We fit and replace facade glass and build our own site equipment.
We need a battery-driven, pedestrian-steered vacuum lifter vehicle that carries panes over rough ground and holds them in place for fixing.

1. Volume is 60 machines a year, at a build cost of no more than 28,000 euros each.
2. It must carry an upright pane of 600 kg at 0.5 m ahead of the front tyres, 380 kg at 1.0 m and 150 kg at 2.1 m.
3. It takes panes from racks or flat stacks and offers them up to soffits 3.7 m high. Panes must turn without limit in their own plane, gripped up to 80 mm off centre.
4. An upright pane must shift 150 mm to either side while the machine stands still.
5. It must pass 900 mm clear doorways, also with an upright pane of up to 200 kg.
6. It works on turf and gravel at 3.5 km/h or more, climbs 10 % ramps unladen, turns on the spot and has at least 100 mm of ground clearance. It needs a guard against tipping sideways.
7. The supply is 24 V and 3 kW. One charge lasts for 20 panes, and it recharges overnight from 230 V.
8. Complete, it must stand on a trailer bed of 2.75 x 1.7 m. The trailer leaves 950 kg for it.
9. No single failure of a pump, hose or the supply may drop the glass. The machine must warn and stop before it tips forward.
10. It works in dust and showers, and on finished floors that oil would ruin.
11. The maker has laser cutting, press brakes, saws, welding, turning, milling, powder coating and 3D printing. Suppliers offer castings, forgings, mouldings, extrusions, gears, plating, hydraulics, drives and electronics.

## Design

**What 600 kg ahead of the tyres does**

The tyres reach 230 mm ahead of the front axle, so 600 kg at 0.5 m tips with 5,886 N x 0.73 m = 4.3 kN m. At 1.0 m, 380 kg gives 3,728 x 1.23 = 4.6 kN m, which is the most that the glass alone asks at the brief's three reaches. Further out, the boom and head add to it.

Legs ahead of the tyres would resist this cheaply, but they would stand where the rack or the wall is. I use a counterweight. The wheelbase is 1,410 mm and about 270 kg of steel slabs sit toward the rear, mostly just ahead of the steering axis. They are flame cut; cast weights would need patterns that 60 machines don't repay.

Four 6 V, 220 Ah lead batteries add 120 kg. Lithium would be lighter, but the weight saved would return as ballast, at a higher price. The cost aim decides for lead.

**Which wheels drive**

With the load out, the rear pair may keep only about 810 N, an estimate to be tested. At a grip of 0.5 it could push with 405 N, while rolling on gravel takes about 4 % of 16.6 kN, or 660 N. So the front axle drives, through a bought transaxle with a differential and a brake. It gives 2 x 125 N m / 0.23 m = 1,090 N.

The rear pair is narrow and steered by hand through 90 degrees each way. At full lock the turning centre is the middle of the front axle. Two side arms with rollers swing out to about 830 mm from the centre line and hang about 20 mm above the floor, to catch a sideways lean.

**A boom that is short on the trailer**

Reaching 2.1 m takes 1,600 mm of travel. In one stage, the closed boom would grow by about 0.7 m and the machine to some 3.2 m, too long for the trailer. Three sections with two stages of 800 mm keep it under 2.5 m.

One actuator pushes the middle section, and leaf chains over two sheaves draw the inner one along at twice the travel. The loaded chain pulls up to 10.5 kN, so the actuator gives 21 kN of its rated 32.

Each section is two folded S355 channels, 4 mm thick, with seams at mid-depth where bending stress is least. Folding lets me choose sizes that nest with room for acetal pads: 110 x 160, 90 x 130 and 70 x 100 mm. With 600 kg on closed stages, the inner section carries about 3.8 kN m at its front pads. At the chain-nut window its modulus is about 25 cm3, so it sees 150 MPa.

**Moving it without oil**

Hydraulics would give more force in less space, but a burst hose ruins a finished floor. All powered axes are electric, and lift, slew, telescope and tilt use five bought ball-screw actuators with load brakes.

- **Lift:** 600 kg acts 1.64 m ahead of the boom pin, which makes 9.6 kN m, plus about 2.5 for the boom and head. Two 30 kN actuators have levers of 0.41 m with the boom level and 0.26 m at 55 degrees. They give 25 and 15.5 kN m.
- **Slew:** at the worst end of its 10 degrees, 6 kN x 0.188 m = 1.1 kN m. A 5 % cross slope asks about 0.5. The crossed roller bearing sees roughly 2 x 10.5 kN m / 0.2275 m + 9 kN = 100 kN, against 173 kN static. Its seat is milled into the deck after welding, because heat would distort a finished one.
- **Tilt:** an upright pane asks 2.6 kN m and gets at least 5.5. The tight place is full down-tilt with the boom right up. There the lever is only 90 mm, which gives 2.5 kN m against about 2.4 with the pane gripped 80 mm off centre.
- **Rotation:** 600 kg held 80 mm off centre asks 471 N m. The worm gearmotor and an 18:136 gear pair give 640. The worm can run back, so its motor has a spring brake.

**Holding the glass, and getting it through a door**

Four cups seal on 350 mm. At 0.6 bar each pulls 5.8 kN. Two circuits, each with its own pump and tank, feed diagonal pairs, so a lost circuit still leaves one cup pulling on each side. A holding valve in each circuit, out on the cup frame, must keep the vacuum if the hose that feeds it fails; so far only an open manifold is drawn there. A sounder with its own cell warns if the supply fails.

The cup frame is sawn square tube in sleeves. Pins carry the load and screws only take out play. With the pane 80 mm off centre, the two cups on one side bend the 60 x 3 mm crossbar with 3,374 N x 0.45 m = 1.52 kN m. Its pin holes leave a modulus of about 9 cm3, so it sees about 170 MPa there. Fatigue at these holes and at the boom's nut window has still to be worked out.

Over the covers of its cups the head is 1,520 mm wide and can't pass a door straight ahead. It therefore swings 90 degrees to the left on an upright pin and locks with a plunger. This is done by hand, since a sixth actuator would cost money for a rare move.

**Making 60 a year**

Most structure is laser-cut and folded plate, welded and powder coated, which needs no dies. Tubes that carry pivot bushes right under their welds are bored afterwards. Pivot pins are hardened and ground. The pinion guard is sintered from nylon powder, because a mould wouldn't pay.

**Leads to a moving head**

Hoses and cables run in a trough on the boom's left side, through an energy chain of 75 mm radius, and along a duct that travels with the inner section. They part at one keyed connector. Two quick pins then free the carrier and head, about 123 kg, which hang from an eye bolt.

**Assembly and service**

The welded chassis takes its ballast first, then transaxle, steering, batteries and controls. The column follows, then the boom with its sections already nested, its lift actuators, the carrier and the head. The hood lifts off its pegs. With the tool tray, the clamps and the battery stop out, the batteries slide forward and lift out there. Shims at the boom mouths take up pad wear.

**Check against the brief**

1. Cost: not costed; a priced parts list must be set against the 28,000 euros before release. Folded plate, bought drives, lead batteries and the hand-moved swing and steering serve it.
2. Loads: with the pane upright the actuators suffice at both ends of the lift, and the cups reach 2.19 m with the boom level. Full down-tilt with the boom right up has only about 4 % in hand before friction, and the larger cups of point 9 take most of that. The brief never asks for this position, so with the boom above 35 degrees the logic board stops the tilt 10 degrees short, where a lever of 123 mm gives 3.4 kN m against about 2.6. With the head already further down it stops the boom at 35 degrees, where 2.5 kN m stand against about 1.9. Stability is to be tested: even closed, a level boom holds the pane 0.59 m out.
3. Soffit: met, 4.15 m. Flat panes: met for angle, but the boom must be run out to clear the tyres, so 600 kg can't be taken flat. What is the heaviest pane that the buyer lifts from a flat stack? Rotation: met, except with the head right down, where the crossbar can meet the actuators.
4. Side shift: met, 177 mm at the shortest reach, but the pane turns with the boom by up to 10 degrees. If the buyer needs it to stay parallel to the opening, the head needs a fine adjustment about its upright pin, which it lacks.
5. Doorway: met for width, at 835 mm with the head swung; driving with a 200 kg pane there is to be tested. It may be swung only with the pane upright, so the plunger needs an electric latch that opens only then, and a switch that stops travel and all boom and head motors until it is home.
6. Speed: met without glass, 4.3 km/h; with glass on the cups the control holds it to creep speed. Does the buyer need 3.5 km/h then too? Clearance: met, 120 mm with the side arms folded; missed with them out, at about 20 mm. If the buyer needs the guard while driving over rough ground, its rollers must hang 80 mm higher. Turning: to be tested. At full lock the differential gives no turning force, but 10 degrees short of it the machine turns about a point 1,410 mm x tan 10 degrees = 249 mm off the axle's middle, still between the front wheels. There the peak push gives 2.7 kN x 0.249 m = 0.67 kN m. Rolling unladen on gravel asks 4 % of 10.7 kN x 1.43 m = 0.61 kN m even with all the weight on the rear wheels, but the tyres also scrub. The ramp needs about 1.5 kN, above the rated push but below the 2.7 kN peak; to be tested, as is the side guard.
7. Power: met for lift and telescope together, 89 A or 2.1 kW. All boom and head motors at once would draw 3.4 kW, and the drive motor's 150 A peak is 3.6 kW, so the control slows the motors to hold them to 110 A together from the batteries. With 11 A for pumps and controls that makes 2.9 kW. At low speed the drive motor needs less voltage and still gets its 150 A, so the peak push stays. I estimate 130 Wh a pane, 2.6 of 5.3 kWh for 20; to be tested. Charging: to be tested; from empty it takes 9 hours at 25 A, plus the slow end of a lead battery's charge.
8. Trailer bed: met, at under 2.5 x 1.52 m. Mass: missed, at about 1,090 kg. Removing 140 kg of ballast would take more than 1 kN off the rear wheels, more than they have left. Can the buyer bring a trailer that leaves 1,090 kg, plus what the changes here add? The present one must not carry it complete.
9. Holding: missed at 0.6 bar, and to be tested. With one circuit lost, an upright 600 kg pane needs a little over 0.6 bar at a friction of 0.5. Each circuit must hold twice the pane's weight alone, which takes a little over twice the cup area. Pressed back on their springs, such cups would strike the gauge guards, so the cup frame has to be laid out anew. About 20 kg more on the head then calls for more ballast. A load cell over the rear axle warns at 800 N and stops raising at 700, so the warning may sound at full chart load. Running out, lowering from above level and tilting a flat pane upright also carry the glass forward, so the logic board must stop these too.
10. Oil: to be tested for drips; there is no hydraulic oil, but the boom's pads and the gear teeth run in open grease. Dust: to be tested; it sticks to that grease, and the boom mouths still need wipers. Showers: to be tested. The logic board is sealed, but the doors' 3 mm gaps stay open to vent the batteries.

With the boom closed and low, the cups can strike the tyres, and the crossbar can be turned into the actuators. The logic board must block the moves that lead there, and keep the plunger latched where a swing by hand would; for this it needs sensors on the head's rotation and swing. The limits have to be worked out and will cost some reach close in. So has a way for the leads of latch, switch and sensors, since all five lanes of the energy chain are taken.

The model that follows doesn't have the larger cups with their ballast, the holding valves, the boom's wipers, the plunger's latch and switch, or the sensors and limits for the blocked moves. These hold up its release; the trailer must be settled before delivery.

design.py (build123d, millimetres) builds the pieces and their assembly, and ends with product, the parts list, where each made piece names the folder of its shop programs. Part 1 of 7:

FILE: design.py
"""Glazing robot: counterweight chassis, slewing column, three-section boom and a tilting, turning vacuum head."""

import math

from build123d import *


S235, S355, DC01, C45, ALLOY = "mild steel S235", "structural steel S355", "steel DC01", "steel C45", "alloy steel 42CrMo4"
STAINLESS, ACETAL, NYLON = "stainless steel 304", "acetal (POM)", "PA12"
PAYLOAD = 600  # kg at 0.5 m from the front tyres; 380 at 1 m, 150 at 2.1 m; 200 with the head swung aside
SIDES = (-1, 1)  # right, left
RIGHT, LEFT = SIDES
CLEAR = {3: 3.4, 4: 4.5, 5: 5.5, 6: 6.6, 8: 9, 10: 11, 12: 13.5}  # clearance holes, ISO 273
PITCH = {3: 0.5, 4: 0.7, 5: 0.8, 6: 1, 8: 1.25, 10: 1.5, 12: 1.75, 16: 2}
BEND = 1.5  # inside bend radius over thickness
TIGHT_BEND = 1.2  # of thick plate
SEAM_GAP = 0.4  # a side, where two flanges of one blank meet
WELD_PLAY = 0.4  # of a round piece in the hole that it is welded into
PIN_PLAY = 0.05
CUP_PRESS, RING_PRESS = 0.03, 0.015  # P7 and M7 housing seats
PIN_END = 4  # from a circlip's inner face to the pin's end
CIRCLIPS = {16: (15.2, 1, 3.7, 2.2), 20: (19, 1.2, 4, 2.6), 25: (23.9, 1.2, 4.4, 3)}  # DIN 471: groove, thickness, lug, width
SHIM_RINGS, PIN_SHIM = {16: 22, 20: 28, 25: 35}, 1  # DIN 988, outside by bore; the ring under a circlip is picked from 0 to 2 thick to suit its fork
BUSHES = {20: (23, 21.5, 30, 1.5), 25: (28, 21.5, 35, 1.5)}  # ISO 3547: outside, length, flange, its thickness
SHEAVE_BUSHES = {16: (18, 20, 0.6), 25: (28, 25, 1)}  # ISO 3547: outside, length, lead-in

# Wheels: 18 inch turf tyres on 8 inch rims
WHEEL_R, TYRE_W, TREAD_DEPTH, TREAD_BLOCKS = 230, 178, 7, 56
BEAD_R, RIM_R, RIM_W, RIM_T, DISC_AT = 102, 118, 140, 4, 33
WHEEL_PCD, WHEEL_PILOT, HUB_FLANGE_D, HUB_FLANGE_T = 100, 60, 128, 10
WIDTH = 835
FRONT_TRACK, REAR_TRACK = WIDTH - TYRE_W, 284
FRONT_WHEEL_TURN, REAR_WHEEL_TURN = 14, 6

# Chassis
HALF, SKIN, WHEEL_WALL_T = 385, 4, 8
INSIDE = HALF - SKIN
FRAME_IN, FRAME_T = 205, 6
FRAME_OUT = FRAME_IN + FRAME_T
FLOOR_Z, FLOOR_LIP_Z = 142, 186
BOX_REAR, BOX_FRONT, BOX_Z = -1005, -815, 434
RECESS_Z, LEDGE_Z = 354, 473
DOOR_X, DECK_FRONT, WALL_X = -790, -552, -238
DECK_Z, DECK_T, DECK_HALF, DECK_TAIL_HALF = 736, 15, 328, 262
PLATFORM_Z, PLATFORM_T, SKIRT_Z = 579, 15, 478
TAIL_CORNER, TAIL_END = (-1567, 235), (-1619, 172)
TAPER = math.atan2(INSIDE - TAIL_CORNER[1], BOX_REAR - TAIL_CORNER[0])
REAR_RAKE = 84  # the rear wall leans back so far over its height
GUARD_BEND_X, GUARD_LIP = 104, (200, 401)
GUARD_SLOT = (-85, 130, 44)  # y, length, width
NOSE_X, NOSE_FOOT_X, NOSE_KNEE_Z = 150, 108, 200
AXLE_TUBE_D = 60
AXLE_BOLTS = [(x, WHEEL_R + z) for x in (-58, 58) for z in (-40, 40)]
FRAME_WINDOW = (-690, 615, 120)  # x, z, diameter
MOTOR_CABLE_HOLE = (0, 428, 64)  # y, z, diameter
CHARGER_CABLE_HOLE, EARTH_AT = (-200, 160, 26), (-200, -165)  # in the mudguard
DECK_CABLE_HOLE = (-960, 0, 64)
DRAIN_D, DRAINS = 12, [(-720, 0), (-300, 0), (-860, -300), (-860, 300)]
WHEEL_WALL_FOOT = (275, 365, 120)  # between these y its edge drops to this z, to back the whole of the lower lug
LASHING_EYE, LASHING_Y, TAIL_EYE_AT = (-210, 415, 26, 30), 368, 541  # x, z, radius, hole; the rear pair hangs so far along the skirts
POWER_D, MOTOR_LEAD_D, TILLER_LEAD_D, ROTATION_LEAD_D, CHARGE_LEAD_D, SIGNAL_D, THIN_D, HOSE_D, SLEEVE_D = 10, 9, 8, 7, 6, 5, 4, 8, 24
DECK_RING = 21  # how far the cables lie off a grommet's middle
PEG_D, PEG_H = 16, 40
HOOD_PEGS = (-500, -280)
HOOD_PEG_Y = 344
LAMP_WAY, LAMP_CABLE_HOLE = (-150, 435, 16), (-126, -330, 12)
LAMP_AT, LAMP_BRACKET_Y = (-84, -330, 528), -372

# Ballast and batteries
BALLAST_FRONT, BALLAST_T, BALLAST_GAP, BALLAST_THREAD = -1095, 85, 4, 20
TAIL_BALLAST_BOLTS = [(x, s * 150) for x in (-1500, -1320) for s in SIDES]
WING_BALLAST_BOLTS, WING_REAR = [(-1125, 305), (-1315, 245)], -1520
TOP_BALLAST_X, TOP_BALLAST_T, TOP_BALLAST_BACK = (-1335, -1143), 45, 22  # its edges stand so far inside the doors
TOP_BALLAST_BOLTS = [(x, s * y) for x, y in (TAIL_BALLAST_BOLTS[-1], WING_BALLAST_BOLTS[-1]) for s in SIDES]
FLUSH_BALLAST_BOLTS = [(x, s * y) for x, y in (TAIL_BALLAST_BOLTS[1], WING_BALLAST_BOLTS[0]) for s in SIDES]  # the tiller's foot sweeps over the rear pair
UNIT_Z = PLATFORM_Z + TOP_BALLAST_T
SIDE_BALLAST, SIDE_BALLAST_AT = (110, 135, 280), (-942, 283)
SIDE_BALLAST_SPAN = 80
SIDE_BALLAST_BOLTS = [(SIDE_BALLAST_AT[0], s * SIDE_BALLAST_AT[1] + a * SIDE_BALLAST_SPAN / 2) for s in SIDES for a in SIDES]
BATTERY, BATTERY_FOOT = (260, 181, 275), (254, 175)  # BCI group GC2
BATTERY_XS, POST_AT, POST_H = (-850, -850 + BATTERY[0]), (95, 50), 18
BATTERY_CLAMP = (140, 60, 6)
NEST_X, NEST_IN, NEST_RAIL = (BATTERY_XS[0] - BATTERY_FOOT[0] / 2, -400), 190, 10  # open to the front, so that the batteries slide in and out
BATTERY_Y, PACKER_D = NEST_IN - BATTERY_FOOT[1] / 2, 32  # a foam sleeve on each rod takes up the cases' tolerance and presses them to the rails
BATTERY_STOP, BATTERY_STOP_SPAN = (48, 370, 8), 280
BATTERY_STOP_X = BATTERY_XS[1] + (BATTERY_FOOT[0] + BATTERY_STOP[0]) / 2
BATTERY_ROD, BATTERY_WAY = 310, -395  # they lift out under the hood
TRAY_X, TRAY_HALF, TRAY_H = (-465, -255), 250, 80
TRAY_SCREWS = [(x, s * 230) for x in (-435, -285) for s in SIDES]

# Covers
COVER_T, PANEL_T, BRACKET_T = 2, 3, 4
COVER_OUT, CHAMFER = 368, 39
COVER_IN = COVER_OUT - COVER_T
CREASE_Z = DECK_Z - CHAMFER
DOOR_GAP, DOOR_KNEE_X, DOOR_REAR, DASH_HALF, DASH_TIP = 3, -1025, -1343, 105, -1206
DOOR_HANDLE, HOOD_HANDLE_X = (-1207, 122), -470
DOOR_HANDLE_SPAN, HOOD_HANDLE_SPAN, HANDLE_H = 100, 200, 32
HINGE_ZS, HINGE_SIZE, HINGE_T, HINGE_KNUCKLE, HINGE_HOLES = (496, 661), 40, 4, 10, (14, 12)
HINGE_X, HINGE_Y = DOOR_X - DOOR_GAP / 2, COVER_OUT + HINGE_KNUCKLE / 2
DOOR_SWING = 120
DOOR_SEAL = (24, 2)  # laps under the joint of the two tops
CATCH_ALONG, CATCH, CATCH_SPAN = 200, (46, 14, 13), 35
HOOD_REAR, HOOD_KNEE_X, HOOD_BROW, HOOD_NOSE = -548, -450, (-298, 706), (-72, 215, 516)
HOOD_CORNER_X, HOOD_FLANGE = -178, 42
STOP_BUTTON_Y, KEY_SWITCH_Y, DASH_CABLE_HOLE = 60, -20, (-62, 655, 26)

# Stabilisers
STAB_AT, STAB_LEAN, STAB_SWING = (-288, 335, 182), 14, 90
STAB_TUBE, STAB_WALL, STAB_TAIL, STAB_LENGTH = 50, 4, 28, 400
STAB_LUG_T, QUADRANT_T, ARM_END_T, LOCK_R, LOCK_D = 12, 8, 8, 60, 12
STAB_PEGS = [(33, -32), (-78, 33)]  # outward is -y
STAB_HALF = STAB_TUBE / 2 + QUADRANT_T  # a quadrant on each face triples the wall at the pin
STAB_LUG_ZS = (-STAB_HALF - STAB_LUG_T / 2, STAB_HALF + 1 + STAB_LUG_T / 2)
STAB_GRIP = STAB_LUG_ZS[1] - STAB_LUG_ZS[0] + STAB_LUG_T
STAB_LUG_REAR, STAB_WEB_T, STAB_WEB_AT = -92, 8, (80, 30)  # a web so far from the pin, at this angle, closes lugs, wheel wall and frame plate to a box
LOCK_THREAD, LOCK_PITCH, LOCK_LENGTH, LOCK_LIFT = 20, 1.5, 33, 12
STAB_LOCK = dict(thread=LOCK_THREAD, length=LOCK_LENGTH, pin=LOCK_D, lift=LOCK_LIFT)
LOCK_BOSS = (32, LOCK_LENGTH - STAB_LUG_T)
ROLLER_D, ROLLER_W, ROLLER_NECK, ROLLER_NECK_D, ROLLER_BORE = 80, 35, 26, 35, 25

# Steering and tiller
STEER_X, STEER_ANGLE, STEER_LOCK = -1410, 38, 90
HOUSING_D, HOUSING_TOP, HOUSING_BORE, HOUSING_SEAT = 84, 601, 66, 24
HOUSING_FLANGE_D, HOUSING_FLANGE_T, HOUSING_PCD = 116, 12, 100
CELL_D, CELL_H, CELL_PCD, CELL_SCREWS, CELL_GLAND = 160, 30, 144, 8, (92, 11)  # a ring load cell between housing and platform weighs the rear axle
CELL_Z = PLATFORM_Z - PLATFORM_T - CELL_H
CELL_CABLE_HOLE = (STEER_X + 107, 0, 16)
TAPER_BEARING, TAPER_CORNER = (50, 72, 15, 12), 0.6  # 32910: bore, outside, width, outer ring's width; the rings' corners
SEAL_W = 8
SPINDLE_D, SPINDLE_END_D, SPINDLE_THREAD, AXLE_THREAD = 56, 35, 24, 22
KEY, KEY_DEPTH, KEY_Z = (10, 8, 32), 5, 622  # DIN 6885 A
HUB_KEYWAY = SPINDLE_END_D / 2 + KEY[1] - KEY_DEPTH + 0.3
ARM_HUB_D, ARM_Z, ARM_T, CAP_D, CAP_T, FORK_TOP = 60, 634, 20, 50, 6, 652
ARM_TOP = ARM_Z + ARM_T
SPINDLE_SHIM = (20, 28, 1)  # DIN 988; its thickness sets the bearings' play
SPINDLE_TOP = ARM_TOP - SPINDLE_SHIM[2]
AXLE_D, AXLE_MIDDLE, AXLE_ARM_D, SPINDLE_FOOT = 85, 39, 45, 199  # the spindle passes through the collar and is welded only underneath
MAIN_BEARING, WHEEL_BEARING, WHEEL_BEARING_YS = (35, 72, 17), (25, 52, 15), (88, 173)  # 6207 inboard and 6205 outboard: one wheel alone bears the whole axle's load
AXLE_FILLET, SEAT_FILLET, BEARING_CORNER = 5, 1, 1.1
AXLE_END = WHEEL_BEARING_YS[1] + WHEEL_BEARING[2] + 0.2  # the end screw clamps the axle, not the balls
HUB_D, HUB_BORES, HUB_END = 84, (64, 46), 200
TILLER_X, TILLER_Z, TILLER_TUBE, TILLER_WALL, TILLER_FOOT, TILLER_TOP = -166, 623, 40, 3, 30, 1170
TILLER_FOLD = math.degrees(2 * math.atan2(ARM_Z - TILLER_Z, TILLER_TUBE / 2))
FORK_IN, FORK_T = 20.5, 8
SENSOR_R, SENSOR_D, SENSOR_GAP = 46, 8, 1  # the tiller's switch sees the tube only between its two ends of travel
SENSOR_AT = (TILLER_X - SENSOR_R * math.sin(math.radians(TILLER_FOLD / 2)), TILLER_Z + SENSOR_R * math.cos(math.radians(TILLER_FOLD / 2)))
GAS_FOOT, GAS_HEAD, GAS_LENGTH, GAS_STROKE = (-209, 608), (-206, 848), 245, 80
TILLER_CABLE_Z, TILLER_CABLE_HOLE, TILLER_HEAD_Z, TILLER_HEAD_SCREWS, TILLER_HEAD_SEAT = 706, 20, 1120, (1135, 1158), 26
CASE, CASE_Z, CASE_SCREWS = (50, 56, 320), 750, (800, 960)

# Slew and column
SLEW_X, SLEW_RANGE = -745, 10
SLEW_BEARING = dict(bore=160, outside=295, width=35, pitch=227.5, roller=14, inner_pcd=184, outer_pcd=270, screw=10, head=17.5, sink=10.8)
RING_SCREWS = 12
SEAT_DEPTH, SEAT_PLAY = 2, 0.05  # each outer ring lies in a recess that is milled after welding
SLEW_SEAT = DECK_Z - SEAT_DEPTH
PEDESTAL_D, PEDESTAL_BORE, PEDESTAL_PILOT = 212, 130, 5
COLUMN_SCREW_ANGLES, COLUMN_THREAD = (15, 75, 105, 165), 28  # either side; each head is 10 or more from a plate, clear of its weld
BASE_Z, BASE_T, BASE_X, BASE_HALF = 831, 15, (-920, -570), 130
BASE_TOP = BASE_Z + BASE_T
COLUMN_IN, COLUMN_T, COLUMN_REAR, COLUMN_TOE = 57, 12, -914, -603
COLUMN_OUT = COLUMN_IN + COLUMN_T
COLUMN_WEB_XS, COLUMN_WEB_T, COLUMN_WEB_H = (-903, -686), 10, 118
PIVOT, PIVOT_R = (-908, 1364), 32
BIG_PIN, MID_PIN, SMALL_PIN = 25, 20, 16
EYE_W, EYE_PLAY, LUG_T = 30, 1, 10
FORK = EYE_W + 2 * EYE_PLAY
SHORT_GRIP = FORK + 2 * LUG_T
SLEW_Y, SLEW_POST_X, SLEW_LUG_X, SLEW_POST_D = -205, -965, -592, 44
SLEW_Z = BASE_Z - FORK / 2
LIFT_FOOT, LIFT_Y, LIFT_TUBE_D, LIFT_TUBE_WALL, LUG_R = (-872, 950), 150, 50, 12, 24

# Boom, along x from its pin
BOOM_ANGLE, BOOM_LOW, BOOM_HIGH = 14.5, -21, 55
BOOM_MID, BOOM_T, BOOM_BEND = -101, 4, 8
OUTER = dict(rear=-138, front=1106, width=110, depth=160)
MIDDLE = dict(rear=-122, front=1168, width=90, depth=130)
INNER = dict(rear=18, front=1245, width=70, depth=100)
STAGE = 800  # travel of each moving section
SLIDE_PLAY, LOOSE_PLAY = 0.35, 0.8  # a side: where a shim sets it, and at the rear pads and the front pads' flanks; the pads are greased
PAD_SHIM = 1.5  # picked from 0.5 to 2.5 to suit the sections as welded
PAD_LENGTH, PAD_WRAP, PAD_BACK = 60, 60, 32  # a pad wraps so many degrees of a corner
PAD_SPAN, PAD_SEAT, PAD_ACCESS = 42, 6, 10
FRONT_PAD, REAR_PAD = (23, 15), (27, 21)  # width, and where the screws lie, from the guide's side wall
PAD_GAP = ((OUTER["width"] - MIDDLE["width"]) / 2 - BOOM_T, (OUTER["depth"] - MIDDLE["depth"]) / 2 - BOOM_T)
PUCK_D, PUCK_HEAD, PUCK_SPAN, OUTER_PUCK, MIDDLE_PUCK = 16, (36, 6), 27, (1082, -66), (1146, -84)
END_T, TIP_WALL_T, END_FRAME, END_WINDOW = 8, 4, (78, 112), (50, 72)
ANCHOR_X, ANCHOR_T, SPANNER_HOLE, NUT_WINDOW = 1150, 12, 26, 30  # the return chain is drawn in with a box spanner through the tip wall, and locked through a window on top
STOP_AT, STOP_BLOCK = (1140, -126), (30, 20, 5)  # on the left
CHAIN_D, CHAIN_W, CHAIN_PIN, CHAIN_STUD = 8, 27, 3.6, 10  # 3/8 inch leaf chain, 10 x 10, 45 kN: 4.3 times its greatest pull
STUD_LENGTH, CLEVIS, TAKE_UP = 80, 20, 36  # each chain can be drawn in by 4.5 % of the length that runs over its sheave
SHEAVE_W, SHEAVE_RIM = 32, 5
REAR_SHEAVE, FRONT_SHEAVE = (-55, -60.5, 60), (1136, -184.5, 56)  # x, z, pitch diameter
CHAIN_LUG_X, CHAIN_BLOCK, CHAIN_BLOCK_XS, CHAIN_BLOCK_SPAN = 965, (56, 29, 10), (1005, 120), 20
NOSE_T, NOSE_TOP = 12, -106
NOSE_BAR_X, NOSE_BAR_T, NOSE_BAR_BACK, NOSE_BAR_GAP = (1107, 1184), 40, 12, SHEAVE_W + 4  # a yoke round the sheave that carries both lower pads
SADDLE_T, SADDLE_REAR, OUTRIGGER_LUG_XS, HEEL_PLATE = 8, 860, (995, 1062), (-135, 15, 12)
PIVOT_TUBE_D, EAR_Y, LIFTING_EYE = 42, 38, (110, 8, 20)
EAR_THROAT = 22  # the ear is open where the pivot tube lies on the boom, so that it ends in blunt tips
LIFT_TOP, OUTRIGGER_ROOT, OUTRIGGER_KNEE = (1035, -233), (843, 997, -62), (1005, 1070, -178)
OUTRIGGER_BEVEL, OUTRIGGER_BEND = 5, 24
PUSH_Z, PUSH_FOOT_X, PUSH_HEAD_X = -252, -85, 1122
HEEL_BACK, HEEL_KNEES, HEEL_TAB, HEEL_HALF = -182, (-56, -128), 34, 43
HEEL_SCREWS = [(OUTER["rear"] + 20, s * 33) for s in SIDES]
BOOM_LUG = (575, -38, 11, 6)  # x, y, radius, thickness
BOOM_SENSOR, BOOM_SENSOR_AT, BOOM_SENSOR_SPAN = (44, 36, 22), (350, -62), 56  # on the left
HOLDER, HOLDER_HALF, HOLDER_T = [(8, 0), (34, 0), (34, 26), (96, 26)], 20, 3
TIP_PINS, HOOK_PIN, TIP_TUBE_D, TIP_R = [(1200, -19), (1238, -195)], (1191, -122), 30, 24
QUICK_HEAD, QUICK_KNOB = (30, 6), (14, 16, 8)  # the knob to pull on: its neck, the neck's length, its height
QUICK_PLAY = 0.3  # each pin goes by hand through two weldments, and is free to turn
CLIP_WIRE, CLIP_HOLE, CLIP_EYE, CLIP_LOOP, CLIP_TURNS = 3.6, 4, 6, (64, 36), (126, 45, 138)  # the lowest clip is turned clear of the head's swing

# The leads' way along the boom's left side. Their sleeve lies in a trough on the outer section; at its front they turn back
# into an energy chain, which rolls in the same trough and hands them to a duct that travels with the inner section.
WAY_T, LEAD_Y = 2, 140
LINK, LINK_ROOM, LINK_R, LINK_PITCH, BRACKET_LENGTH = (61, 23), (50, 17), 75, 30.5, 30  # the radius is 8.3 times the thickest lead
LINK_WALL, DIVIDER_T = (LINK[1] - LINK_ROOM[1]) / 2, 2
UPPER_RUN = -34
LOWER_RUN = UPPER_RUN - 2 * LINK_R
BEND_X, BRACKET_XS, BRACKET_SPAN = 55, (880, 90), 32  # closed; the fixed and the moving end
TROUGH = dict(rear=20, front=BRACKET_XS[0] + BRACKET_LENGTH / 2, inner=73, outer=175, floor=LOWER_RUN - LINK[1] / 2 - WAY_T, edge=-172)
TROUGH_ARM_XS, TROUGH_ARM_T, TROUGH_DRAINS = (330, 760), 6, (110, 820)
LOOM_Y, LOOM_CLIP, LOOM_CLIP_XS = 93, (20, 30, 20), (45, 400, 700)  # length, width, height of the sleeve's middle
DUCT, DUCT_X, DUCT_Z, DUCT_BRACKET_T = (60, 40), (110, MIDDLE["front"] + 1), -43, 15
TONGUE_T, TONGUE_LAP, DUCT_HOLE, DUCT_HOLE_PITCH = 4, 40, 25, 29
LEAD_ROW = {"hose 1": (-20, HOSE_D), "tilt": (-8, MOTOR_LEAD_D), "horn": (1.5, THIN_D), "rotation": (9.5, ROTATION_LEAD_D), "hose 2": (20, HOSE_D)}  # y, diameter
DIVIDER_YS = (-14, -2, 5, 14.5)
SOCKET, SOCKET_CUT, SOCKET_SCREWS = (113, 43, 29), (86, 35), [(x, y) for x in (-51.5, 51.5) for y in (-16, 16)]  # heavy-duty connector, size 16B
SOCKET_X, SOCKET_PAD, PLUG_HOOD, PLUG_GLAND = 1120, (120, 60, 15), (93, 43, 62), (36, 12, 38)  # the gland's diameter, length and height

# Tilt carrier, in the boom's coordinates
TILT_AT, TILT_UP, TILT_DOWN = (1324, -25), 38, 91
CARRIER_IN, CARRIER_T = 50, 10
CARRIER_OUT = CARRIER_IN + CARRIER_T
TILT_FOOT = (481, 215)
CARRIER_TIES, TIE_D, SPACER = [(890, 74), (1185, 28)], 22, (32, 26)

# Head, from the tilt pin, x toward the glass
LEVER_IN, LEVER_T, LEVER_EYE, TILT_TUBE_D = 32, 15, (-50, 258), 40
LEVER_TIP, LEVER_TIP_HOLE = (10, 294), 8
LEVER_OUT = LEVER_IN + LEVER_T
CHEEK_IN, CHEEK_T, CHEEK_FRONT = 62, 8, 95
CHEEK_OUT = CHEEK_IN + CHEEK_T
# The head swings to the left by hand on an upright pin, so that a pane can be carried along the machine through a door
SWING_X, SWING_RANGE, SWING_NECK, SWING_TUBE_D = 48, 90, 24, 42
KNUCKLE_T, KNUCKLE_Z = 12, (-22, 68)  # its two plates' inner faces
LEVER_FRONT = SWING_X - SWING_NECK  # the roof meets one lever at each end of the swing
SWING_TUBE_LENGTH = KNUCKLE_Z[1] - KNUCKLE_Z[0] + 2 * KNUCKLE_T + 1
ROOF_T, SOLE_T, ROOF_HALF = 20, 12, 58
ROOF_Z = (sum(KNUCKLE_Z) + SWING_TUBE_LENGTH) / 2 + BUSHES[BIG_PIN][3]
ROOF_TOP, SOLE_TOP = ROOF_Z + ROOF_T, sum(KNUCKLE_Z) - ROOF_Z - EYE_PLAY
WEB_IN, WEB_REAR, WEB_WINDOW = 46, 128, (164, 17, 60, 30)  # x, z, height, width
SWING_LOCK, SWING_LOCK_R, SWING_LOCK_ANGLE, SWING_HOLES = dict(STAB_LOCK, length=ROOF_T), 70, -95, 3
HEAD_PLATE_X, HEAD_PLATE_T, HEAD_PLATE_R = 197, 12, 112
SPACER_T, SPIGOT, SPACER_WELL, RELIEF = 8, 5, 60, 1  # the gear's spacer centres in both bores
HEAD_EYE = (76, -20)  # over the centre of mass of head and carrier
HEAD_BEARING = dict(bore=90, outside=210, width=25, pitch=147.5, roller=10, inner_pcd=112, outer_pcd=187, screw=8, head=14, sink=8.6)
HEAD_BEARING_X = HEAD_PLATE_X + HEAD_PLATE_T - SEAT_DEPTH
MODULE, GEAR_TEETH, PINION_TEETH, BACKLASH, GEAR_T = 2.5, 136, 18, 0.2, 20
GEAR_ROOT_R = 0.3 * MODULE  # the ring gear's teeth are hardened down to their rounded roots, and run in grease
GEAR_X = HEAD_BEARING_X + HEAD_BEARING["width"] + SPACER_T
GEAR_WINDOWS = (6, 102, 152, 42)  # count, inner and outer radius, degrees
PINION_ANGLE = -25 * 360 / GEAR_TEETH  # from straight down
GEAR_CENTRES = MODULE * (GEAR_TEETH + PINION_TEETH) / 2
PINION_Y, PINION_Z = GEAR_CENTRES * math.sin(math.radians(PINION_ANGLE)), -GEAR_CENTRES * math.cos(math.radians(PINION_ANGLE))
PINION_T, PINION_BORE, PINION_KEY = 24, 20, (6, 12.8)  # DIN 6885: width, depth from the axis
GEARBOX_SCREWS = [(PINION_Y + y, PINION_Z + z) for y, z in ((-32, -32), (-32, 32), (32, -32), (32, 32))]
NIP_GAP, NIP_WALL, NIP_FOOT, NIP_SPAN = 3, 3, 8, 92  # the guard over the pinion
GEARBOX_X, GEARBOX_Y, GEARBOX_Z = (86, 176), (-264, -130), (-135, 62)
MOTOR_AT, MOTOR_D, MOTOR_TOP, BRAKE_H, GEARBOX_PILOT = (130, -215), 88, 312, 32, 44
GEARBOX_COVER_SCREWS = [(156, -103), (110, 30)]
UNION_D, UNION_NOSE, UNION_SCREW_Y, UNION_SEAT = 50, 30, 34, GEAR_X - SPACER_T - SPIGOT
HORN_AT, HORN_D, HORN_BRACKET_T = (122, -40, 216), 162, 6
HUB_PLATE, HUB_BOLTS = (180, 136, 8), [(y, z) for y in (-70, 70) for z in (-52, 52)]
CROSSBAR, CROSSBAR_LENGTH, CROSSBAR_WALL = 60, 1500, 3
BIG_SLEEVE, SLEEVE_WALL, CENTRE_SLEEVE_LENGTH, BAR_SLEEVE_ENDS = 70, 4.5, 190, (-130, 80)
SLEEVE_PLAY = (BIG_SLEEVE - CROSSBAR) / 2 - SLEEVE_WALL  # a side; in each sleeve a pin carries the load, and a screw presses the bar to the far wall
WELD_NUTS = {4: (9, 3.2), 6: (11, 5), 8: (14, 6.5), 10: (17, 8), 16: (24, 13)}  # DIN 929: across flats, height
FRAME_X = GEAR_X + GEAR_T + HUB_PLATE[2] + BIG_SLEEVE / 2
EYE_BOLT_Y, CLAMP_BOLT_Y, CROSSBAR_PIN_Y, END_STOP_Y = -44, -44, 44, 720
BAR_Y, BAR_KNOB, BAR_PLUNGER, CROSSBAR_HOLE_PITCH = 507, -62, -112, 100
BAR_LOCK, CUP_LOCK, KNOB_STUD = dict(thread=16, length=17, pin=10, lift=10), dict(thread=16, length=17, pin=8, lift=8), 20
BAR, BAR_WALL, BAR_END, BAR_HOLE_PITCH, BAR_HOLES = 40, 3, 455, 45, 8
CUP_Z, CUP_SLEEVE, CUP_SLEEVE_LENGTH, CUP_KNOB = 400, 50, 100, -36
GUIDE_D, GUIDE_LENGTH, STEM_D, STEM_COLLAR_D, STEM_TRAVEL, STEM_BORE = 30, 50, 20, 24, 10, 8.8
STEM_SLOT = (17, 5.3, 3.5)  # a screw in it keeps the stem from turning: length, width, depth
CUP_Y = BAR_Y - SLEEVE_PLAY + CUP_SLEEVE / 2 + GUIDE_D / 2
SPRING, SPRING_WIRE, SPRING_COILS = (32, 36, 50), 3, 4  # outside, fitted length, free length
CUP_X = FRAME_X + GUIDE_LENGTH / 2 + SPRING[1]
CUP_D, CUP_SEAL_D, CUP_PLATE_T, CUP_DEPTH = 400, 350, 10, 41  # outside, working diameter
STEM_FLANGE, STEM_PCD, CUP_BORE = (60, 7), 46, 16
O_RING, O_RING_GROOVE = (12.5, 2), (12.8, 2.7)  # squeezed 20 %
CUP_COVER = (426, 318)  # outside, opening
GAUGE_Z, MANIFOLD, MANIFOLD_X = -CUP_Z + 6 * BAR_HOLE_PITCH, (50, 32, 70), 12
MANIFOLD_PORTS = ((1, 1), (17, 1), (17, -1))  # x, up or down
G18, G14 = (9.73, 0.907), (13.16, 1.337)  # ISO 228 pipe threads

# Electric actuators: tube, its end, rod, pin, closed length, stroke, motor, its length and offset
LIFT_ACTUATOR = dict(tube=68, end=825, rod=30, pin=BIG_PIN, closed=853, stroke=508, motor=76, long=125, offset=80)
PUSH_ACTUATOR = dict(tube=56, end=980, rod=42, pin=BIG_PIN, closed=PUSH_HEAD_X - PUSH_FOOT_X, stroke=STAGE, motor=70, long=130, offset=72)
TILT_ACTUATOR = dict(tube=56, end=616, rod=30, pin=BIG_PIN, closed=644, stroke=480, motor=66, long=120, offset=70)
SLEW_ACTUATOR = dict(tube=54, end=292, rod=26, pin=MID_PIN, closed=330, stroke=86, motor=70, long=90, offset=72, strap=235)
GEARCASE_X, GEARCASE_SEAM = (28, 96), 50

# Units under the covers: size, place, span of the two M6 fixing screws
CONTROLLER = dict(size=(130, 150, 52), at=(-1215, -150), span=(0, 172))
CONTACTOR = dict(size=(56, 50, 78), at=(-1085, -250), span=(0, 72))
FUSE = dict(size=(36, 80, 40), at=(-1085, -135), span=(0, 102))
DRIVER = dict(size=(100, 70, 36), span=(122, 0))
DRIVER_PLACES = [(-1215, 92), (-1215, 170), (-1215, 248)]
BUSBAR = dict(size=(30, 80, 30), at=(-1085, 250), span=(0, 102))
BOARD, BOARD_T, BOARD_AT, BOARD_SPAN, BOARD_RISE = (110, 200), 1.6, (-1075, 60), (100, 190), 10
CONTROL_BOX, CONTROL_WALL, ENTRY_SLOT = (126, 246, 40), 3, (182, 14)
BOARD_Z = PLATFORM_Z + CONTROL_WALL + BOARD_RISE
LID_SCREWS = [(a * (CONTROL_BOX[0] / 2 - 8), b * (CONTROL_BOX[1] / 2 - 8)) for a in SIDES for b in SIDES]
SOUNDER = dict(size=(60, 36, 45), at=(-1215, -266), span=(82, 0))
FUSE_BOX = dict(size=(100, 98, 40), at=(-1215, 0), span=(122, 0))
CHARGER = dict(size=(110, 220, 60), at=(-178, 0), span=(0, 242))
PUMP = dict(size=(150, 84, 100), at=(-945, 536), span=(0, 104))
PUMP_PORTS = [(PUMP["size"][0] / 2 + 8, y, 80) for y in (-14, 14)]
VALVE = dict(size=(60, 84, 50), at=(-945, 666), span=(0, 104))
RELAY, RELAY_X = (26, 26, 25), -14  # ISO 7588 mini, plugged into the valve block
TANK = dict(size=(210, 76), at=(-838, 576), span=(232, 0))
FOOT_T, BRIDGE_Z, ARCH_Z = 4, 695, 722
PLUG_ROWS = (("sounder", "traction", "tiller", "tiller switch", "load cell", "stop", "driver 1", "supply", "driver 2", "driver 3"),
             ("contactor", "valve 1", "lamp", "pendant", "horn", "valve 2"))
PLUG_X, PLUG_STEPS, PLUG_GAP, PLUG_H = 45, (17, 26), 5, 7  # each row leaves room in its middle for a post
BOARD_PLUGS = {name: (s * PLUG_X, (k - (len(row) - 1) / 2) * step + (PLUG_GAP if 2 * k >= len(row) else -PLUG_GAP))
               for s, row, step in zip(SIDES, PLUG_ROWS, PLUG_STEPS) for k, name in enumerate(row)}


# ---------------------------------------------------------------- drawing aids

def outline(*corners, mode=Mode.ADD):
    """Adds a closed outline to the sketch. A corner is (x, y), (x, y, r) with a fillet, or eye(x, y, r) round a centre."""
    if sum(a[0] * b[1] - a[1] * b[0] for a, b in zip(corners, corners[1:] + corners[:1])) < 0:
        corners = corners[::-1]
    rounds = []
    for before, c, after in zip(corners[-1:] + corners[:-1], corners, corners[1:] + corners[:1]):
        here = Vector(c[0], c[1])
        if len(c) == 3:
            a, b = (Vector(before[0], before[1]) - here).normalized(), (Vector(after[0], after[1]) - here).normalized()
            rounds.append((here + (a + b).normalized() * (c[2] / math.sin(math.radians(a.get_angle(b)) / 2)), math.copysign(c[2], b.cross(a).Z)))
        else:
            rounds.append((here, c[2] if len(c) == 4 else 0))
    runs = []
    for (p, rp), (q, rq) in zip(rounds, rounds[1:] + rounds[:1]):
        heading = math.atan2(q.Y - p.Y, q.X - p.X) - math.asin((rq - rp) / (q - p).length)
        out = Vector(math.sin(heading), -math.cos(heading))
        runs.append((p + out * rp, q + out * rq, Vector(-out.Y, out.X)))
    edges = []
    for (start, end, way), (following, _, _) in zip(runs, runs[1:] + runs[:1]):
        edges.append(Edge.make_line(start, end))
        if (following - end).length > 1e-6:
            edges.append(Edge.make_tangent_arc(end, way, following))
    add(Face(Wire(edges)), mode=mode)


def eye(x, y, r):
    return x, y, r, "eye"


def both_sides(*half):
    """The corners of one half, followed by their images across the first axis."""
    return (*half, *((c[0], -c[1], *c[2:]) for c in half[::-1]))


def holes(d, *places):
    with Locations(*places):
        Circle(d / 2, mode=Mode.SUBTRACT)


def circle_of(pcd, count, start=0, centre=(0, 0)):
    turns = [math.radians(start + 360 * k / count) for k in range(count)]
    return [(centre[0] + pcd / 2 * math.cos(t), centre[1] + pcd / 2 * math.sin(t)) for t in turns]


def at(point, way, across=None):
    """A place whose z axis points that way."""
    return Location(Plane(origin=point, x_dir=across, z_dir=way))


def drill(d, depth, way, *points):
    """Holes from these points, against the way that the face looks."""
    with Locations(*[at(p, way) for p in points]):
        Cylinder(d / 2, depth, align=(Align.CENTER, Align.CENTER, Align.MAX), mode=Mode.SUBTRACT)


def countersink(d, depth, way, *points):
    """For ISO 10642 screws."""
    with Locations(*[at(spot, way) for spot in points]):
        CounterSinkHole(CLEAR[d] / 2, 1.125 * d, depth, 90)


def blind_tap(d, depth, way, *points):
    """A blind thread at its major diameter, with the tap drill's run-out and point below it."""
    core, deep = round(d - PITCH[d], 1) / 2, depth + 3 * PITCH[d]
    with BuildPart(mode=Mode.PRIVATE) as tool:
        with BuildSketch(Plane.XZ):
            outline((0, 0), (d / 2, 0), (d / 2, -depth), (core, -depth), (core, -deep), (0, -deep - 0.6 * core))
        revolve(axis=Axis.Z)
    with Locations(*[at(p, way) for p in points]):
        add(tool.part, mode=Mode.SUBTRACT)


def rod(d, start, end, mode=Mode.ADD):
    with Locations(at(start, Vector(end) - Vector(start))):
        Cylinder(d / 2, (Vector(end) - Vector(start)).length, align=(Align.CENTER, Align.CENTER, Align.MIN), mode=mode)


def block(xs, ys, zs, r=0, along=Axis.Z, mode=Mode.ADD):
    solid = Solid.make_box(*(abs(b - a) for a, b in (xs, ys, zs)), Plane((min(xs), min(ys), min(zs))))
    add(solid.fillet(r, solid.edges().filter_by(along)) if r else solid, mode=mode)


def about(size):
    return -size / 2, size / 2


def clipped(points, origin, out, back):
    """The part of a flat polygon that lies at least so far back from a line."""
    kept = []
    for a, b in zip(points, points[1:] + points[:1]):
        da, db = (a - origin).dot(out) + back, (b - origin).dot(out) + back
        if da <= 0:
            kept.append(a)
        if da * db < 0:
            kept.append(a + (b - a) * (da / (da - db)))
    return kept


def fold(facets, t, metal, radius=None):
    """Adds bent sheet. Each facet after the first is bent from an earlier one along its own first edge, with a relief where
    bends meet; metal is the side of the first facet on which the thickness lies."""
    radius = radius or BEND * t
    sharp = [[Vector(p) for p in f] for f in facets]
    middles = [sum(f, Vector()) / len(f) for f in sharp]
    first = sum((a.cross(b) for a, b in zip(sharp[0], sharp[0][1:] + sharp[0][:1])), Vector()).normalized()
    normals, flats, bends = [first if first.dot(Vector(metal)) > 0 else -first], [list(f) for f in sharp], []

    def away(k, a, b):
        along, reach = (b - a).normalized(), a - middles[k]
        return (reach - along * reach.dot(along)).normalized()

    for k, (a, b, *_) in list(enumerate(sharp))[1:]:
        parent = next(j for j in range(k) if all(abs((p - sharp[j][0]).dot(normals[j])) < 1e-4 for p in (a, b)))
        leave, enter = away(parent, a, b), -away(k, a, b)
        hinge, angle = leave.cross(enter).normalized(), leave.get_angle(enter)
        normals.append(normals[parent].rotate(Axis((0, 0, 0), hinge), angle))
        swing = radius + t if enter.dot(normals[parent]) > 0 else -radius
        back = abs(swing) * math.tan(math.radians(angle) / 2)
        flats[parent], flats[k] = clipped(flats[parent], a, leave, back), clipped(flats[k], a, -enter, back)
        bends.append((parent, k, a - leave * back, a + enter * back, hinge, angle, swing))
    joined = {pair for parent, k, *_ in bends for pair in ((parent, k), (k, parent))}
    for k, facet in enumerate(sharp):
        for a, b in zip(facet, facet[1:] + facet[:1]):
            if any(j != k and (j, k) not in joined and sum((p - q).length < 1e-4 for p in (a, b) for q in other) == 2 for j, other in enumerate(sharp)):
                flats[k] = clipped(flats[k], a, away(k, a, b), SEAM_GAP)
    solids = [Solid.extrude(Face(Wire.make_polygon(f)), n * t) for f, n in zip(flats, normals)]
    for parent, k, start, end, hinge, angle, swing in bends:
        spans = [[(p - o).dot(hinge) for p in flats[j] if (p - o).cross(hinge).length < 1e-4] for j, o in ((parent, start), (k, end))]
        reliefs = [t * any((corner - p).length < 1e-4 for other in sharp[1:] if other is not sharp[k] for p in other[:2]) for corner in sorted(sharp[k][:2], key=hinge.dot)]
        a, b, up = start + hinge * (max(map(min, spans)) + reliefs[0]), start + hinge * (min(map(max, spans)) - reliefs[1]), normals[parent]
        solids.append(Solid.revolve(Face(Wire.make_polygon([a, b, b + up * t, a + up * t])), angle, Axis(start + up * swing, hinge)))
    add(solids[0].fuse(*solids[1:], tol=1e-4).clean())


def strip(profile, y0, y1):
    """Facets of a strip from y0 to y1 that follows a line of (x, z) points."""
    return [[(a[0], y0, a[1]), (a[0], y1, a[1]), (b[0], y1, b[1]), (b[0], y0, b[1])] for a, b in zip(profile, profile[1:])]


def handed(side, *facets):
    return [[(x, side * y, z) for x, y, z in f] for f in facets]


def square_tube(size, wall):
    RectangleRounded(size, size, 2 * wall)
    RectangleRounded(size - 2 * wall, size - 2 * wall, wall, mode=Mode.SUBTRACT)


def gear_outline(teeth, root_r=0):
    """Adds a spur gear of 20 degrees pressure angle to the sketch, with a tooth on the x axis."""
    pitch = MODULE * teeth / 2
    base, root, tip = pitch * math.cos(math.radians(20)), pitch - 1.25 * MODULE, pitch + MODULE

    def involute(r):
        return math.sqrt(r * r / base ** 2 - 1) - math.acos(base / r)

    def flank(r, k, side):
        turn = 2 * math.pi * k / teeth + side * ((math.pi * MODULE / 2 - BACKLASH) / (2 * pitch) + involute(pitch) - involute(max(r, base)))
        return Vector(r * math.cos(turn), r * math.sin(turn))

    low, edges = max(base, root), []
    for k in range(teeth):
        floor, walls = Edge.make_line(flank(root, k, 1), flank(root, k + 1, -1)), []
        for tooth, side in ((k, 1), (k + 1, -1)):
            walls.append(Edge.make_three_point_arc(*(flank(r, tooth, side) for r in (low, pitch, tip))))
            if low > root:
                walls.append(Edge.make_line(flank(root, tooth, side), flank(low, tooth, side)))
        gap = Wire.combine([floor, *walls])[0]
        if root_r:
            gap = gap.fillet_2d(root_r, gap.vertices().sort_by_distance((0, 0, 0))[:2])
        edges += [Edge.make_three_point_arc(flank(tip, k, -1), flank(tip, k, 0), flank(tip, k, 1)), *gap.edges()]
    face = Face(Wire.combine(edges)[0])
    add(face if face.normal_at().Z > 0 else -face)


def top(section):
    return BOOM_MID + section["depth"] / 2


def bottom(section):
    return BOOM_MID - section["depth"] / 2


def fixings(unit):
    return [(s * unit["span"][0] / 2, s * unit["span"][1] / 2) for s in SIDES]


def point(place, *local):
    return tuple((place * Pos(*local)).position)


def heading(place, *local):
    return tuple((place * Pos(*local)).position - place.position)


def aimed(foot, head):
    """The place of a strut in an upright plane, with its x axis from foot to head."""
    return Pos(foot) * Rot(0, -math.degrees(math.atan2(head[2] - foot[2], head[0] - foot[0])), 0)


# ---------------------------------------------------------------- where the links stand

X, Y, Z = Vector(1, 0, 0), Vector(0, 1, 0), Vector(0, 0, 1)
FLIP = Rot(180, 0, 0)
STEER = Pos(STEER_X, 0, 0) * Rot(0, 0, STEER_ANGLE)
TILLER = STEER * Pos(TILLER_X, 0, 0)
BOOM = Pos(PIVOT[0], 0, PIVOT[1]) * Rot(0, -BOOM_ANGLE, 0)
HEAD = Pos(point(BOOM, TILT_AT[0], 0, TILT_AT[1]))
STABILISERS = [Pos(STAB_AT[0], s * STAB_AT[1], STAB_AT[2]) * Rot(-s * STAB_LEAN, 0, 0) for s in SIDES]
FRONT_WHEELS = [at((0, s * FRONT_TRACK / 2, WHEEL_R), Y * s, X) * Rot(0, 0, FRONT_WHEEL_TURN) for s in SIDES]

REAR_AXLES = [STEER * at((0, 0, WHEEL_R), Y * s, X) * Rot(0, 0, REAR_WHEEL_TURN) for s in SIDES]
WHEELS = FRONT_WHEELS + [place * Pos(0, 0, REAR_TRACK / 2) for place in REAR_AXLES]
LIFT_PINS = [((LIFT_FOOT[0], s * LIFT_Y, LIFT_FOOT[1]), point(BOOM, LIFT_TOP[0], s * LIFT_Y, LIFT_TOP[1])) for s in SIDES]
TILT_PINS = (point(BOOM, TILT_FOOT[0], 0, TILT_FOOT[1]), point(HEAD, LEVER_EYE[0], 0, LEVER_EYE[1]))
LIFTS, LIFT_LENGTH = [aimed(*pins) for pins in LIFT_PINS], math.dist(*LIFT_PINS[0])
TILT, TILT_LENGTH = aimed(*TILT_PINS) * FLIP, math.dist(*TILT_PINS)
PUSH = BOOM * Pos(PUSH_FOOT_X, 0, PUSH_Z) * FLIP
SLEW, SLEW_LENGTH = Pos(SLEW_POST_X, SLEW_Y, SLEW_Z) * Rot(90, 0, 0), SLEW_LUG_X - SLEW_POST_X
GAS_Y = -FORK_IN - FORK_T - 5.2
GAS = STEER * aimed((GAS_HEAD[0], GAS_Y, GAS_HEAD[1]), (GAS_FOOT[0], GAS_Y, GAS_FOOT[1]))
GAS_FITTED = math.dist(GAS_HEAD, GAS_FOOT)
PINION = HEAD * Pos(0, PINION_Y, PINION_Z) * Rot(0, 90, 0) * Rot(0, 0, PINION_ANGLE + 180 - 180 / PINION_TEETH)
ROTOR = HEAD * Rot(0, 90, 0)
CUP_SPOTS = [(s, up) for s in SIDES for up in (1, -1)]
CUPS = [HEAD * at((CUP_X, s * CUP_Y, up * CUP_Z), X, Z * -up) for s, up in CUP_SPOTS]
DASH_SLOPE = [at((DOOR_REAR + CHAMFER / 2, y, CREASE_Z + CHAMFER / 2), Z - X, Y) * Pos(0, 0, PANEL_T) for y in (STOP_BUTTON_Y, KEY_SWITCH_Y)]
CATCHES = [Pos(DOOR_KNEE_X, s * COVER_IN, PLATFORM_Z) * Rot(0, 0, s * math.degrees(TAPER)) * Pos(-CATCH_ALONG, -s * CATCH[1] / 2, 0) for s in SIDES]
HINGES = [Pos(HINGE_X, s * HINGE_Y, z) * (FLIP if s == RIGHT else Pos()) for s in SIDES for z in HINGE_ZS]
ON_PLATFORM = [(unit, Pos(*unit["at"], PLATFORM_Z)) for unit in (CONTACTOR, FUSE, BUSBAR)]
ON_BALLAST = [(unit, Pos(*unit["at"], UNIT_Z)) for unit in (CONTROLLER, FUSE_BOX, SOUNDER)] + [(DRIVER, Pos(*spot, UNIT_Z)) for spot in DRIVER_PLACES]
ON_FRAME = [(unit, at((unit["at"][0], s * FRAME_OUT, unit["at"][1]), Y * s, Z)) for unit in (PUMP, VALVE, TANK) for s in SIDES]
ON_MUDGUARD = Pos(*CHARGER["at"], LEDGE_Z) * Rot(0, 0, 180)
BOARD_POSTS = [(BOARD_AT[0] + a * BOARD_SPAN[0] / 2, BOARD_AT[1] + b * BOARD_SPAN[1] / 2) for a in SIDES for b in (-1, 0, 1)]
CHARGER_BOLTS = [point(ON_MUDGUARD, *spot, 0) for spot in fixings(CHARGER)]
BATTERIES = [Pos(x, s * BATTERY_Y, FLOOR_Z) * Rot(0, 0, 90 + s * 90) for x in BATTERY_XS for s in SIDES]
STEER_PEGS = [(STEER_X + FORK_IN + FORK_T + PEG_D / 2, s * 88) for s in SIDES]
FLOOR_NUTS = [(x, 0) for x in BATTERY_XS] + [(BATTERY_STOP_X, s * BATTERY_STOP_SPAN / 2) for s in SIDES]
SWING_LOCKS = [circle_of(2 * SWING_LOCK_R, 1, SWING_LOCK_ANGLE + SWING_RANGE * k / (SWING_HOLES - 1), (SWING_X, 0))[0] for k in range(SWING_HOLES)]
COLUMN_SCREWS = [circle_of(SLEW_BEARING["inner_pcd"], 1, s * angle)[0] for s in SIDES for angle in COLUMN_SCREW_ANGLES]


# ---------------------------------------------------------------- chassis

def make_floor():
    with BuildPart() as floor:
        middle = [(x, y, FLOOR_Z) for x, y in both_sides((BOX_REAR, INSIDE), (BOX_FRONT, INSIDE), (BOX_FRONT, FRAME_OUT), (WALL_X, FRAME_OUT))]
        lips = [[(BOX_REAR, s * INSIDE, FLOOR_Z), (BOX_FRONT, s * INSIDE, FLOOR_Z), (BOX_FRONT, s * INSIDE, FLOOR_LIP_Z), (BOX_REAR, s * INSIDE, FLOOR_LIP_Z)] for s in SIDES]
        fold([middle, *lips], SKIN, -Z)
        drill(CLEAR[12], SKIN, Z, *[(x, y, FLOOR_Z) for x, y in SIDE_BALLAST_BOLTS])
        drill(CLEAR[8], SKIN, Z, *[(x, y, FLOOR_Z) for x, y in FLOOR_NUTS])
        drill(DRAIN_D, SKIN, Z, *[(x, y, FLOOR_Z) for x, y in DRAINS])
    return floor.part


def lip_underside(x):
    slope = (LEDGE_Z - GUARD_LIP[1]) / (GUARD_LIP[0] - GUARD_BEND_X)
    return LEDGE_Z - SKIN - slope * (x - GUARD_BEND_X)


def make_frame_plate():
    beam_z, notch = PLATFORM_Z - PLATFORM_T, AXLE_TUBE_D / 2 + 2
    with BuildPart() as plate:
        with BuildSketch(Plane.XZ):
            outline((BOX_REAR + SKIN, FLOOR_Z), (-notch, FLOOR_Z), (-notch, WHEEL_R + notch, notch - 1), (notch, WHEEL_R + notch, notch - 1), (notch, FLOOR_Z),
                    (NOSE_FOOT_X, FLOOR_Z), (NOSE_X, NOSE_KNEE_Z), (NOSE_X, lip_underside(NOSE_X)), (GUARD_BEND_X, LEDGE_Z - SKIN, 12), (WALL_X, LEDGE_Z - SKIN),
                    (WALL_X, LEDGE_Z), (DECK_FRONT, LEDGE_Z), (DECK_FRONT, DECK_Z - DECK_T), (BOX_REAR, DECK_Z - DECK_T), (BOX_REAR, beam_z),
                    (TAIL_CORNER[0], beam_z), (TAIL_CORNER[0], SKIRT_Z), (BOX_REAR + SKIN - REAR_RAKE, SKIRT_Z))
            holes(CLEAR[12], *AXLE_BOLTS)
            for x, z, d in (FRAME_WINDOW, LAMP_WAY):
                holes(d, (x, z))
            holes(6, *[(unit["at"][0] + across, unit["at"][1] + up) for unit in (PUMP, VALVE, TANK) for up, across in fixings(unit)])
        extrude(amount=FRAME_T / 2, both=True)
    return plate.part


def make_rear_wall():
    height, corner = math.hypot(REAR_RAKE, SKIRT_Z - FLOOR_Z), 12
    foot = SKIN * REAR_RAKE / (SKIRT_Z - FLOOR_Z)

    def edge(u):
        return u, INSIDE - ((u * REAR_RAKE + SKIN * (SKIRT_Z - FLOOR_Z)) / height - SKIN) * math.tan(TAPER)

    with BuildPart() as wall:
        with BuildSketch():
            outline(*both_sides((foot, INSIDE - corner), edge(foot + corner), edge(height)))
        extrude(amount=SKIN)
    return wall.part


def make_cross_wall():
    with BuildPart() as wall:
        with BuildSketch(Plane.YZ):
            outline((-FRAME_IN, FLOOR_Z), (FRAME_IN, FLOOR_Z), (FRAME_IN, LEDGE_Z - SKIN), (-FRAME_IN, LEDGE_Z - SKIN))
            holes(MOTOR_CABLE_HOLE[2], MOTOR_CABLE_HOLE[:2])
        extrude(amount=-SKIN)
    return wall.part


def make_bulkhead():
    with BuildPart() as wall:
        with BuildSketch(Plane.YZ):
            outline((-FRAME_IN, LEDGE_Z), (FRAME_IN, LEDGE_Z), (FRAME_IN, DECK_Z - DECK_T), (-FRAME_IN, DECK_Z - DECK_T))
        extrude(amount=-FRAME_T)
    return wall.part


def make_wheel_wall():
    knee, toe, low = WHEEL_WALL_FOOT
    with BuildPart() as wall:
        with BuildSketch(Plane.YZ):
            outline((FRAME_OUT, FLOOR_Z), (knee, FLOOR_Z, 30), (toe, low, 30), (INSIDE, low, 8), (INSIDE, LEDGE_Z - SKIN), (FRAME_OUT, LEDGE_Z - SKIN))
        extrude(amount=WHEEL_WALL_T / 2, both=True)
    return wall.part


def make_lashing_eye():
    x, z, r, hole = LASHING_EYE
    with BuildPart() as plate:
        with BuildSketch(Plane.XZ):
            outline((WALL_X, z - r - 8), eye(x, z, r), (WALL_X, z + r + 8))
            holes(hole, (x, z))
        extrude(amount=LUG_T / 2, both=True)
    return plate.part


def make_box_wall():
    corner = 10
    with BuildPart() as wall:
        with BuildSketch(Plane.YZ):
            outline((FRAME_OUT, FLOOR_Z), (INSIDE - corner, FLOOR_Z), (INSIDE, FLOOR_Z + corner), (INSIDE, BOX_Z - SKIN), (FRAME_OUT, BOX_Z - SKIN))
        extrude(amount=SKIN / 2, both=True)
    return wall.part


def make_side_plate():
    with BuildPart() as plate:
        with BuildSketch(Plane.XZ):
            outline((BOX_REAR, FLOOR_LIP_Z), (BOX_FRONT, FLOOR_LIP_Z), (BOX_FRONT, RECESS_Z, 6), (WALL_X, RECESS_Z), (WALL_X, LEDGE_Z - SKIN),
                    (DECK_FRONT, LEDGE_Z - SKIN, 12), (DOOR_X, BOX_Z - SKIN), (BOX_REAR, BOX_Z - SKIN))
        extrude(amount=SKIN / 2, both=True)
    return plate.part


def make_ledge(side):
    low, high, hatch_y, hatch_x = BOX_Z - SKIN, LEDGE_Z - SKIN, COVER_IN - 10, BOX_FRONT - 13
    with BuildPart() as ledge:
        fold(handed(side, [(DECK_FRONT, FRAME_OUT, high), (WALL_X, FRAME_OUT, high), (WALL_X, HALF, high), (DECK_FRONT, HALF, high)],
                    [(DECK_FRONT, FRAME_OUT, high), (DECK_FRONT, HALF, high), (DOOR_X, HALF, low), (DOOR_X, FRAME_OUT, low)],
                    [(DOOR_X, FRAME_OUT, low), (DOOR_X, HALF, low), (BOX_REAR, HALF, low), (BOX_REAR, hatch_y, low), (hatch_x, hatch_y, low), (hatch_x, FRAME_OUT, low)]), SKIN, Z)
        drill(4, SKIN, Z, *[(x, y, LEDGE_Z) for x, y in TRAY_SCREWS if y * side > 0])
        drill(PEG_D + WELD_PLAY, SKIN, Z, *[(x, side * HOOD_PEG_Y, LEDGE_Z) for x in HOOD_PEGS])  # welded from below
    return ledge.part


def make_right_ledge():
    return make_ledge(RIGHT)


def make_left_ledge():
    return make_ledge(LEFT)


def make_rear_side():
    length = math.dist((BOX_REAR, INSIDE), TAIL_CORNER)
    with BuildPart() as plate:
        with BuildSketch(Plane.XZ):
            outline((0, FLOOR_Z - SKIN), (0, PLATFORM_Z), (-length, PLATFORM_Z), (-length, SKIRT_Z), (-REAR_RAKE / math.cos(TAPER) - 4, SKIRT_Z, 6), (-4, FLOOR_Z - SKIN))
        extrude(amount=SKIN / 2, both=True)
    return plate.part


def make_tail_plate():
    (x0, y0), (x1, y1) = TAIL_CORNER, TAIL_END
    with BuildPart() as plate:
        middle = [(x1, -y1, SKIRT_Z), (x1, y1, SKIRT_Z), (x1, y1, PLATFORM_Z), (x1, -y1, PLATFORM_Z)]
        fold([middle, *([(x1, s * y1, SKIRT_Z), (x1, s * y1, PLATFORM_Z), (x0, s * y0, PLATFORM_Z), (x0, s * y0, SKIRT_Z)] for s in SIDES)], SKIN, -X)
    return plate.part
